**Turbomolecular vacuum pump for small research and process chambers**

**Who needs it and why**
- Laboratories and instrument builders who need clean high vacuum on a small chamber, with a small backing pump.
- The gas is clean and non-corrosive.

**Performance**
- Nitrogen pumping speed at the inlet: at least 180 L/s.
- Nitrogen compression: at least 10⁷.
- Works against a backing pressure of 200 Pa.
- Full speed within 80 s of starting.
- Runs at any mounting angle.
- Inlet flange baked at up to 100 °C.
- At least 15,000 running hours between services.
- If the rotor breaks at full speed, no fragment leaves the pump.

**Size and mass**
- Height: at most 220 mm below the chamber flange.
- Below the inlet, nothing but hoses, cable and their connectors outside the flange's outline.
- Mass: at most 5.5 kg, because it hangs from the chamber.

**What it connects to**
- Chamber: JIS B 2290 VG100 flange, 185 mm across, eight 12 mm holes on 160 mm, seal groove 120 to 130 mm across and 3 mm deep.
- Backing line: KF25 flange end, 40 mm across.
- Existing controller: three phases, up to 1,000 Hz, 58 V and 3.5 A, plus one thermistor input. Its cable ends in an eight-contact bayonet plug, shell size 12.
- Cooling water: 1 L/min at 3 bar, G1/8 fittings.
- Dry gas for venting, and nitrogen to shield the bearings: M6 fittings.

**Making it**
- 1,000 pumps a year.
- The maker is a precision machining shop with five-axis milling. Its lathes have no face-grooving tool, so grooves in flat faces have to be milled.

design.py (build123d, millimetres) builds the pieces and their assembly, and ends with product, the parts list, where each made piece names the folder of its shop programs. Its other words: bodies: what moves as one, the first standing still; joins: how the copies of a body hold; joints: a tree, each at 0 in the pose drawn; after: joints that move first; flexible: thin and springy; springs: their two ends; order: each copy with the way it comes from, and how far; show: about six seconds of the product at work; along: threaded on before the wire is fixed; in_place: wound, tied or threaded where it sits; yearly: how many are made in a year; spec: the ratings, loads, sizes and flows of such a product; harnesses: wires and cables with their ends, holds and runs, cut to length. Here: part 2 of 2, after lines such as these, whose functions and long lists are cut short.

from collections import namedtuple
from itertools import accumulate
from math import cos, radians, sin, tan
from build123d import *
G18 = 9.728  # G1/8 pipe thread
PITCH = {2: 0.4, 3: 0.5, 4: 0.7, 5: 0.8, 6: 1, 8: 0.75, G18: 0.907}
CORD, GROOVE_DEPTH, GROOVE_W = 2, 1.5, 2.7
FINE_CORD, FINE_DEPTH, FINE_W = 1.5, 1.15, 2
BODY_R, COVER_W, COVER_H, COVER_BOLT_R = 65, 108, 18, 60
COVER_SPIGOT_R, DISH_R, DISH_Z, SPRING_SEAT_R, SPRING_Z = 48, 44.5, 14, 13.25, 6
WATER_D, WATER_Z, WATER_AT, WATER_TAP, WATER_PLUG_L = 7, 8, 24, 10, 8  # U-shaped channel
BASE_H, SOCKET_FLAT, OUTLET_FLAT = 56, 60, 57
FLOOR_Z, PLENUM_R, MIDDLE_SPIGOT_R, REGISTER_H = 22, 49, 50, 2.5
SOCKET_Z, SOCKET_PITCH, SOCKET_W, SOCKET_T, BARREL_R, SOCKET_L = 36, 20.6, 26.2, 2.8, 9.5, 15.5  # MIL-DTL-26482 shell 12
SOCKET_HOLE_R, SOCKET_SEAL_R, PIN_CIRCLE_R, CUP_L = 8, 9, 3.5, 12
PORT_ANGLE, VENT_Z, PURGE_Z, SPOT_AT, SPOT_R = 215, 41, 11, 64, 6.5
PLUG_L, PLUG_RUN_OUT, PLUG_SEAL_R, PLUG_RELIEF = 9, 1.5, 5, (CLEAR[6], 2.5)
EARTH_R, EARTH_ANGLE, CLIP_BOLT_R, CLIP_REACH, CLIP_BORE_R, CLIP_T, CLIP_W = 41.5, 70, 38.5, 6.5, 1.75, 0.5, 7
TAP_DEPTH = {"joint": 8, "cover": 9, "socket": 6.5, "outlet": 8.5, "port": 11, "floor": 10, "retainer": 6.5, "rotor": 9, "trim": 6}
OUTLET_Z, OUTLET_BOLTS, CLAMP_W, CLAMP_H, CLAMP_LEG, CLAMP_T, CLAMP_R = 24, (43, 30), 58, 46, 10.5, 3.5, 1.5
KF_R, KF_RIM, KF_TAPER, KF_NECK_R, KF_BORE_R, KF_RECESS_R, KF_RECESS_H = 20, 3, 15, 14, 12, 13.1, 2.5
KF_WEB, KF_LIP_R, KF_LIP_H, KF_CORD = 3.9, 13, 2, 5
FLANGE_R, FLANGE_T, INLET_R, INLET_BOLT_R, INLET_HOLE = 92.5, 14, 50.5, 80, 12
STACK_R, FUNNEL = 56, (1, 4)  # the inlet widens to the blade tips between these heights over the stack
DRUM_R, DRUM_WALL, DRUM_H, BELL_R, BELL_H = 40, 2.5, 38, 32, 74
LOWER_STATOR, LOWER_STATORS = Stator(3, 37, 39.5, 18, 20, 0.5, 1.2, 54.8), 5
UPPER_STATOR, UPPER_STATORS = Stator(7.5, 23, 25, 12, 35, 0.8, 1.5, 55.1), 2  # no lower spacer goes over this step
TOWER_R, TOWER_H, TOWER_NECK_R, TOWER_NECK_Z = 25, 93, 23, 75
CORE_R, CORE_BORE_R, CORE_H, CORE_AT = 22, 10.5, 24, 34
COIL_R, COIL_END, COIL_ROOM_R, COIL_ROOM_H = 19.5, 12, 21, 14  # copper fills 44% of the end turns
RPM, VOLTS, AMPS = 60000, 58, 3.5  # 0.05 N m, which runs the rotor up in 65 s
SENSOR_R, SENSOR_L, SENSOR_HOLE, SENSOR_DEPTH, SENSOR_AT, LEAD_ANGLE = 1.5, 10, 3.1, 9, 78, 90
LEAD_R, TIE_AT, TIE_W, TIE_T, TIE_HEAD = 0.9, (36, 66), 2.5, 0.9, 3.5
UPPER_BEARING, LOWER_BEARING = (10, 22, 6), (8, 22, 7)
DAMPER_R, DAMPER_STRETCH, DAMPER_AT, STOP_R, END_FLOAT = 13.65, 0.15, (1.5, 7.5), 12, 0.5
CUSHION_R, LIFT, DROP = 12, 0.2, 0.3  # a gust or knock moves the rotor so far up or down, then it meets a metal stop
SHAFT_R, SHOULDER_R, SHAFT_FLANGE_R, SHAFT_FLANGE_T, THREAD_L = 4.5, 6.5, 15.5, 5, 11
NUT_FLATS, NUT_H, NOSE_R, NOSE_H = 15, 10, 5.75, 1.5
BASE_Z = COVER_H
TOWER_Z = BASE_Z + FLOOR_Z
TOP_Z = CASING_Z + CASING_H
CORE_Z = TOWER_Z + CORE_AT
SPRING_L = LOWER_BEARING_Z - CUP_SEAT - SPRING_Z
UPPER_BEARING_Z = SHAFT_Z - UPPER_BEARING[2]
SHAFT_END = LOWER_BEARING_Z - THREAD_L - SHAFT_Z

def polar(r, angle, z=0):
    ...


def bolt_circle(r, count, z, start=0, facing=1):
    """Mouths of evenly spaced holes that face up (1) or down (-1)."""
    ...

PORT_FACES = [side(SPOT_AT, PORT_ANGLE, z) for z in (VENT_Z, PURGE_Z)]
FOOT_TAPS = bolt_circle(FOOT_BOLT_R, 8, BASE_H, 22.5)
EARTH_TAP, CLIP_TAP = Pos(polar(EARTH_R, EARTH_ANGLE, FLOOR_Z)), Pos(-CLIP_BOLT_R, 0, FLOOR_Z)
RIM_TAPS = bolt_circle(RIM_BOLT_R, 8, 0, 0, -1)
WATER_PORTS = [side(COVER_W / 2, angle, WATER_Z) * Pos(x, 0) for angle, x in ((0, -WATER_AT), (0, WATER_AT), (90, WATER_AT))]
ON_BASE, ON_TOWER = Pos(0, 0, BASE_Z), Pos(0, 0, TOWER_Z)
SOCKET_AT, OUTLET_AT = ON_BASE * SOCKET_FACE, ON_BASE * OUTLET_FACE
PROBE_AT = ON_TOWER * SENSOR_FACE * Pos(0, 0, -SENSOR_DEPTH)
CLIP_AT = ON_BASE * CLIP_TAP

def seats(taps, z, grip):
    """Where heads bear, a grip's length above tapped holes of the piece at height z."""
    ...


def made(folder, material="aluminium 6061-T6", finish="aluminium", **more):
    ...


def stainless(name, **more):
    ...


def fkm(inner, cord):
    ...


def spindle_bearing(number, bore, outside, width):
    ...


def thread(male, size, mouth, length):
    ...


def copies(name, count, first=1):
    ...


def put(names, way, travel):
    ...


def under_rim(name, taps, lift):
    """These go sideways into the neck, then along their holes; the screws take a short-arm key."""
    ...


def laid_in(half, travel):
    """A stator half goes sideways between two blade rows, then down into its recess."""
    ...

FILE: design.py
def screwed(name, count, way, travel):
    return [put(copies(f"{name} {kind}", count), way, travel) for kind in ("washer", "screw")]


def group(name, first, *steps):
    return {"group": name, "steps": [{"put": [first]}, *steps]}


UP, DOWN, LEFT, RIGHT, BACK, PORT_WAY = (0, 0, 1), (0, 0, -1), (-1, 0, 0), (1, 0, 0), (0, 1, 0), polar(1, PORT_ANGLE)
HALVES = copies("Lower stator", 2 * LOWER_STATORS) + copies("Upper stator", 2 * UPPER_STATORS)
SPACERS = copies("Lower spacer", LOWER_STATORS - 1) + ["Vented spacer-1"] + copies("Upper spacer", UPPER_STATORS)
WIRE_Z = BASE_Z + SOCKET_Z

product = {
    "name": "Turbomolecular vacuum pump",
    "yearly": 1000,
    "pieces": {
        "Base": made("base", threads=[thread(False, 6, mouth, TAP_DEPTH["port"] - PLUG_RELIEF[1]) for mouth in seats(PORT_FACES, 0, -PLUG_RELIEF[1])]),
        "Cover": made("cover", finish="#d2a54c anodised aluminium"),
        "Middle housing": made("middle_housing"),
        "Casing": made("casing"),
        "Drag stator": made("drag_stator"),
        "Lower stator": made("lower_stator", "aluminium 5052-H32"),
        "Upper stator": made("upper_stator", "aluminium 5052-H32"),
        "Lower spacer": made("lower_spacer"),
        "Vented spacer": made("vented_spacer"),
        "Upper spacer": made("upper_spacer"),
        "Rotor": made("rotor", "aluminium 7075-T6"),
        "Shaft": made("shaft", "stainless steel 17-4PH", "stainless steel",
                      threads=[thread(True, 8, Pos(0, 0, SHAFT_END + THREAD_L - PITCH[8]), THREAD_L - PITCH[8])]),
        "Shaft nut": made("shaft_nut", "stainless steel 303", "stainless steel",
                          threads=[thread(False, 8, Pos(0, 0, -NOSE_H), NUT_H - NOSE_H)]),
        "Magnet hub": made("magnet_hub", "stainless steel 430", "stainless steel"),
        "Magnet sleeve": made("magnet_sleeve", "titanium grade 5", "titanium"),
        "Upper bearing holder": made("upper_bearing_holder", "stainless steel 303", "stainless steel"),
        "Lower bearing holder": made("lower_bearing_holder", "stainless steel 303", "stainless steel"),
        "Spring cup": made("spring_cup", "stainless steel 303", "stainless steel"),
        "Retainer": made("retainer"),
        "Preload spring": made("preload_spring", "stainless steel 304", "stainless steel"),
        "Motor housing": made("motor_housing"),
        "Motor core": made("motor_core", "electrical steel NO20", "steel"),
        "Motor winding": made("motor_winding", "copper winding", "copper"),
        "Port plug": made("port_plug", "stainless steel 303", "stainless steel",
                          threads=[thread(True, 6, Pos(0, 0, -PLUG_RUN_OUT), PLUG_L - PLUG_RUN_OUT)]),
        "Outlet clamp": made("outlet_clamp", "aluminium 7075-T6", "#9a9a9a anodised aluminium"),
        "Magnet": {"bought": "SmCo ring magnet 18 h5 x 14.04 x 24, ground, two poles across", "material": "magnet SmCo", "finish": "steel", "grams": 20},
        # Mounted face to face: the thrust side of each outer ring looks away from the motor
        "Upper bearing inner ring": spindle_bearing(71900, *UPPER_BEARING),
        "Upper bearing outer ring": spindle_bearing(71900, *UPPER_BEARING),
        "Lower bearing inner ring": spindle_bearing(708, *LOWER_BEARING),
        "Lower bearing outer ring": spindle_bearing(708, *LOWER_BEARING),
        "Thermistor": stainless("NTC thermistor probe 10 kohm, 3 x 10", grams=0.5),
        "Socket": stainless("hermetic bayonet socket, shell 12, 8 pins, 5 A 250 V", finish="nickel", grams=22),
        "Grommet": {"bought": "push-in grommet 3 x 8 x 4", "material": "rubber FKM", "finish": "black rubber"},
        "Cable clip": stainless("P-clip for a 3.5 mm bundle, M4, rounded edges"),
        "Cable tie": {"bought": "PEEK cable tie 2.5 x 200", "material": "PEEK", "finish": "#b8a88a plastic", "flexible": True},
        "Centring ring": stainless("KF25 centring ring"),
        "Outlet blank": stainless("KF25 blank flange"),
        "Water plug": stainless("DIN 906 R1/8 pipe plug, precoated with sealant", threads=[thread(True, G18, Pos(), WATER_PLUG_L)]),
        "Cover O-ring": fkm(COVER_SPIGOT_R - GROOVE_DEPTH, CORD),
        "Base O-ring": fkm(MIDDLE_SPIGOT_R - GROOVE_DEPTH, CORD),
        "Casing O-ring": fkm(STACK_R - GROOVE_DEPTH, CORD),
        "Socket O-ring": fkm(SOCKET_SEAL_R, FINE_CORD),
        "Outlet O-ring": fkm(KF_NECK_R, KF_CORD),
        "Plug O-ring": fkm(3, FINE_CORD),
        "Damper O-ring": fkm(DAMPER_R - DAMPER_STRETCH, FINE_CORD),
        "Cushion O-ring": fkm(CUSHION_R, FINE_CORD),
        "Housing washer": stainless("DIN 7980 lock washer 3"),
        "Casing washer": stainless("DIN 7980 lock washer 3"),
        "Cover washer": stainless("DIN 7980 lock washer 5"),
        "Outlet washer": stainless("DIN 7980 lock washer 6"),
        "Socket washer": stainless("DIN 7980 lock washer 3"),
        "Motor washer": stainless("DIN 7980 lock washer 4"),
        "Retainer washer": stainless("DIN 7980 lock washer 3"),
        "Rotor washer": stainless("DIN 7980 lock washer 4"),
        "Earth washer": stainless("DIN 7980 lock washer 4"),
        "Clip washer": stainless("DIN 7980 lock washer 4"),
        "Housing screw": stainless("ISO4762 M3x16"),
        "Casing screw": stainless("ISO4762 M3x12"),
        "Cover screw": stainless("ISO4762 M5x20"),
        "Outlet bolt": stainless("ISO4017 M6x20"),
        "Socket screw": stainless("ISO4762 M3x8"),
        "Motor screw": stainless("ISO4762 M4x12"),
        "Retainer screw": stainless("ISO4762 M3x8"),
        "Rotor screw": stainless("ISO4762 M4x12 vented"),
        "Earth screw": stainless("ISO4762 M4x8"),
        "Clip screw": stainless("ISO4762 M4x8"),
        "Trim screw": stainless("ISO4026 M2x3 vented"),
    },
    "bodies": {
        "frame": ["Base-1"],
        "rotor": ["Rotor-1", "Shaft-1", "Magnet hub-1", "Magnet-1", "Magnet sleeve-1", "Shaft nut-1", *copies("Trim screw", 4),
                  "Upper bearing inner ring-1", "Lower bearing inner ring-1", *copies("Rotor washer", 4), *copies("Rotor screw", 4)],
    },
    "joins": [
        # The pilot centres the rotor, and the four screws drive it; cooled in liquid nitrogen, it slides into the rotor at 120 C
        ["Shaft-1", "Rotor-1", "press"],
        ["Shaft nut-1", "Shaft-1", "glue"],  # a low-outgassing thread locker that a spanner undoes
        ["Magnet-1", "Magnet sleeve-1", "press"],  # shrunk on hot
        ["Motor winding-1", "Motor core-1", "glue"],  # wound into slot liners and varnished
        ["Motor core-1", "Motor housing-1", "press"],  # the housing is shrunk on at 150 C
        ["Magnet-1", "Magnet hub-1", "glue"], *[[tie, "Motor housing-1", "tie"] for tie in copies("Cable tie", 2)],
        ["Thermistor-1", "Motor housing-1", "glue"], ["Grommet-1", "Motor housing-1", "press"],
        ["Upper bearing outer ring-1", "Upper bearing holder-1", "press"],
    ],
    "joints": [{"name": "rotor", "type": "hinge", "on": "frame", "moves": "rotor", "at": [0, 0, UPPER_BEARING_Z], "axis": UP}],
    # The spring preloads both bearings with 40 N through its cup and the lower outer ring, which slide as the shaft grows
    "springs": [{"copy": "Preload spring-1", "from": ["frame", [0, 0, SPRING_Z]], "to": ["frame", [0, 0, SPRING_Z + SPRING_L]]}],
    # Fuse, current limit, brake and the thermistor's cut-out are in the separate controller
    "harnesses": [{
        "name": "Motor leads", "after": "Clip screw-1",
        "ends": {
            "socket": {"on": "Socket-1", "by": "solder", "at": [CUP_L - SOCKET_FLAT, 0, WIRE_Z], "out": RIGHT,
                       "pins": {pin: (SOCKET_AT * cup).position for pin, cup in zip("ABCDEF", bolt_circle(PIN_CIRCLE_R, 6, -CUP_L))}},
            "motor": {"on": "Motor winding-1", "by": "lead", "at": polar(14, LEAD_ANGLE, CORE_Z - COIL_END), "out": DOWN, "row": RIGHT},
            "sensor": {"on": "Thermistor-1", "by": "lead", "at": (PROBE_AT * Pos(0, 0, SENSOR_L)).position, "out": BACK, "row": RIGHT},
            "earth": {"on": "Earth screw-1", "by": "ring M4", "at": (ON_BASE * EARTH_TAP).position, "out": polar(1, EARTH_ANGLE + 100), "row": UP},
        },
        "holds": {
            "clip": {"by": "Cable clip-1", "at": (CLIP_AT * Pos(-CLIP_REACH, 0, CLIP_BORE_R + CLIP_T)).position, "along": BACK},
            "fork": {"at": polar(40, 125, WIRE_Z - 3), "along": polar(1, 35)},
            "grommet": {"by": "Grommet-1", "at": polar((TOWER_R + CORE_R) / 2, LEAD_ANGLE, WIRE_Z), "along": BACK},
            "low tie": {"by": "Cable tie-1", "at": polar(TOWER_R + LEAD_R, LEAD_ANGLE, TOWER_Z + TIE_AT[0]), "along": UP},
            "high tie": {"by": "Cable tie-2", "at": polar(TOWER_R + LEAD_R, LEAD_ANGLE, TOWER_Z + TIE_AT[1]), "along": UP},
        },
        # The loop before the clip lets the socket be soldered outside the base, and is too short to reach the drum
        "runs": [["socket", 58, [-36, -8, WIRE_Z], [-38, -19, WIRE_Z - 5], "clip", 44, "fork", 29, "grommet", 15, "motor"],
                 ["fork", 38, "low tie", 30.5, "high tie", 15, "sensor"], ["fork", 32, "earth"]],
        "wires": [["U", "socket.A", "motor.1", "AWG20 PTFE red", AMPS], ["V", "socket.F", "motor.2", "AWG20 PTFE white", AMPS],
                  ["W", "socket.E", "motor.3", "AWG20 PTFE black", AMPS], ["PE", "socket.D", "earth.1", "AWG20 PTFE green-yellow"],
                  ["NTC1", "socket.B", "sensor.1", "AWG26 PTFE blue", 0.001], ["NTC2", "socket.C", "sensor.2", "AWG26 PTFE grey", 0.001]],
    }],
    "order": [
        {"put": ["Base-1"]},
        group("motor stator", "Motor core-1", {"put": ["Motor winding-1"], "in_place": "wound"}),
        group("upper mount", "Upper bearing holder-1", put("Damper O-ring-1", DOWN, 10), put("Damper O-ring-2", UP, 10),
              put(["Upper bearing inner ring-1", "Upper bearing outer ring-1"], DOWN, 15)),
        group("motor", "Motor housing-1", put("@motor stator", DOWN, 75), put("Thermistor-1", BACK, 15), put("Grommet-1", BACK, 15),
              {"put": copies("Cable tie", 2), "in_place": "tied"},
              put("@upper mount", UP, 20), put("Cushion O-ring-1", UP, 10), put("Retainer-1", UP, 10), *screwed("Retainer", 3, UP, 15)),
        put("@motor", UP, 50), *screwed("Motor", 4, UP, 110), *screwed("Earth", 1, UP, 50), put("Cable clip-1", UP, 50), *screwed("Clip", 1, UP, 50),
        put("Socket O-ring-1", LEFT, 10), put("Socket-1", LEFT, 20), *screwed("Socket", 4, LEFT, 25),
        group("middle", "Middle housing-1", put("Base O-ring-1", DOWN, 10), put("Casing O-ring-1", UP, 10)),
        put("@middle", UP, 80), *under_rim("Housing washer", FOOT_TAPS, 2), *under_rim("Housing screw", FOOT_TAPS, 16.3),
        put("Drag stator-1", UP, 70),
        group("rotor", "Rotor-1", put("Shaft-1", DOWN, 100), *screwed("Rotor", 4, DOWN, 150)),
        put("@rotor", UP, 130),  # a tube backs the upper inner ring from below
        group("sleeved magnet", "Magnet sleeve-1", put("Magnet-1", UP, 30)),
        group("magnet", "Magnet hub-1", put("@sleeved magnet", UP, 60)),
        put("@magnet", DOWN, 115),
        group("lower mount", "Lower bearing holder-1", put("Damper O-ring-3", DOWN, 10), put("Damper O-ring-4", UP, 10),
              put(["Lower bearing inner ring-1", "Lower bearing outer ring-1"], DOWN, 15)),
        put("@lower mount", DOWN, 30), put("Shaft nut-1", DOWN, 20), put(copies("Trim screw", 2, 3), DOWN, 10),
        put("Spring cup-1", DOWN, 20), put("Preload spring-1", DOWN, 20),
        group("cover", "Cover-1", put("Cover O-ring-1", UP, 10), put("Water plug-1", BACK, 15)),
        put("@cover", DOWN, 30), *screwed("Cover", 4, DOWN, 30),
        *[step for right, left, above in zip(HALVES[::2], HALVES[1::2], SPACERS)
          for step in (laid_in(right, 70), laid_in(left, -70), put(above, UP, 80))],
        put("Casing-1", UP, 95), *under_rim("Casing washer", RIM_TAPS, -2), *under_rim("Casing screw", RIM_TAPS, -13),
        put(copies("Plug O-ring", 2), PORT_WAY, 10), put(copies("Port plug", 2), PORT_WAY, 15),
        group("outlet seal", "Centring ring-1", put("Outlet O-ring-1", RIGHT, 10)),
        put("@outlet seal", RIGHT, 15), put("Outlet blank-1", RIGHT, 15), put("Outlet clamp-1", RIGHT, 20),
        put(copies("Outlet washer", 4), RIGHT, 10), put(copies("Outlet bolt", 4), RIGHT, 25),
        put(copies("Trim screw", 2), UP, 20),  # trimmed between runs, through the inlet and with the cover off
    ],
    "show": [{"move": {"rotor": 180}, "seconds": 2}, {"move": {"rotor": 1440}, "seconds": 4, "steady": True}],
    "spec": {
        "size": [2 * FLANGE_R, 2 * FLANGE_R, TOP_Z], "grams": 4200,  # the rated mass, to be met within 10%; as drawn it is 4.6 kg
        "rpm": RPM, "volts": VOLTS, "watts": 330,  # the peak of the run-up, which the rotor stores; about 30 W become heat
        "loads": [{"joint": "rotor", "newton_metres": 0.06}, {"in": "Casing-1", "bar": 1}],  # a fifth over the motor's torque
        "vacuum": ["Casing-1", "Middle housing-1", "Base-1", "Cover-1"], "mbar": 1e-8, "bake_c": 100, "range_c": [5, 40],
        "mates": [["Casing-1", "VG100 flange, PCD 160", [0, 0, TOP_Z], UP],
                  ["Base-1", "KF25 port", OUTLET_AT.position, RIGHT],  # with four M6 holes for its own clamp in place of six M5
                  ["Centring ring-1", "KF25 ring"],
                  *[["Cover-1", "G1/8", port.position, RIGHT] for port in WATER_PORTS[:2]],
                  *[["Base-1", "M6", (ON_BASE * face).position, PORT_WAY] for face in PORT_FACES]],
        "flows": [{"of": "nitrogen", "bar": -1, "in": [DRUM_R, 0, TOP_Z - 3], "out": [OUTLET_FLAT + KF_WEB, 0, BASE_Z + OUTLET_Z]},
                  {"of": "water", "bar": 3, "bore": 6, "in": [COVER_W / 2 - 2, -WATER_AT, WATER_Z], "out": [COVER_W / 2 - 2, WATER_AT, WATER_Z]}],
    },
}
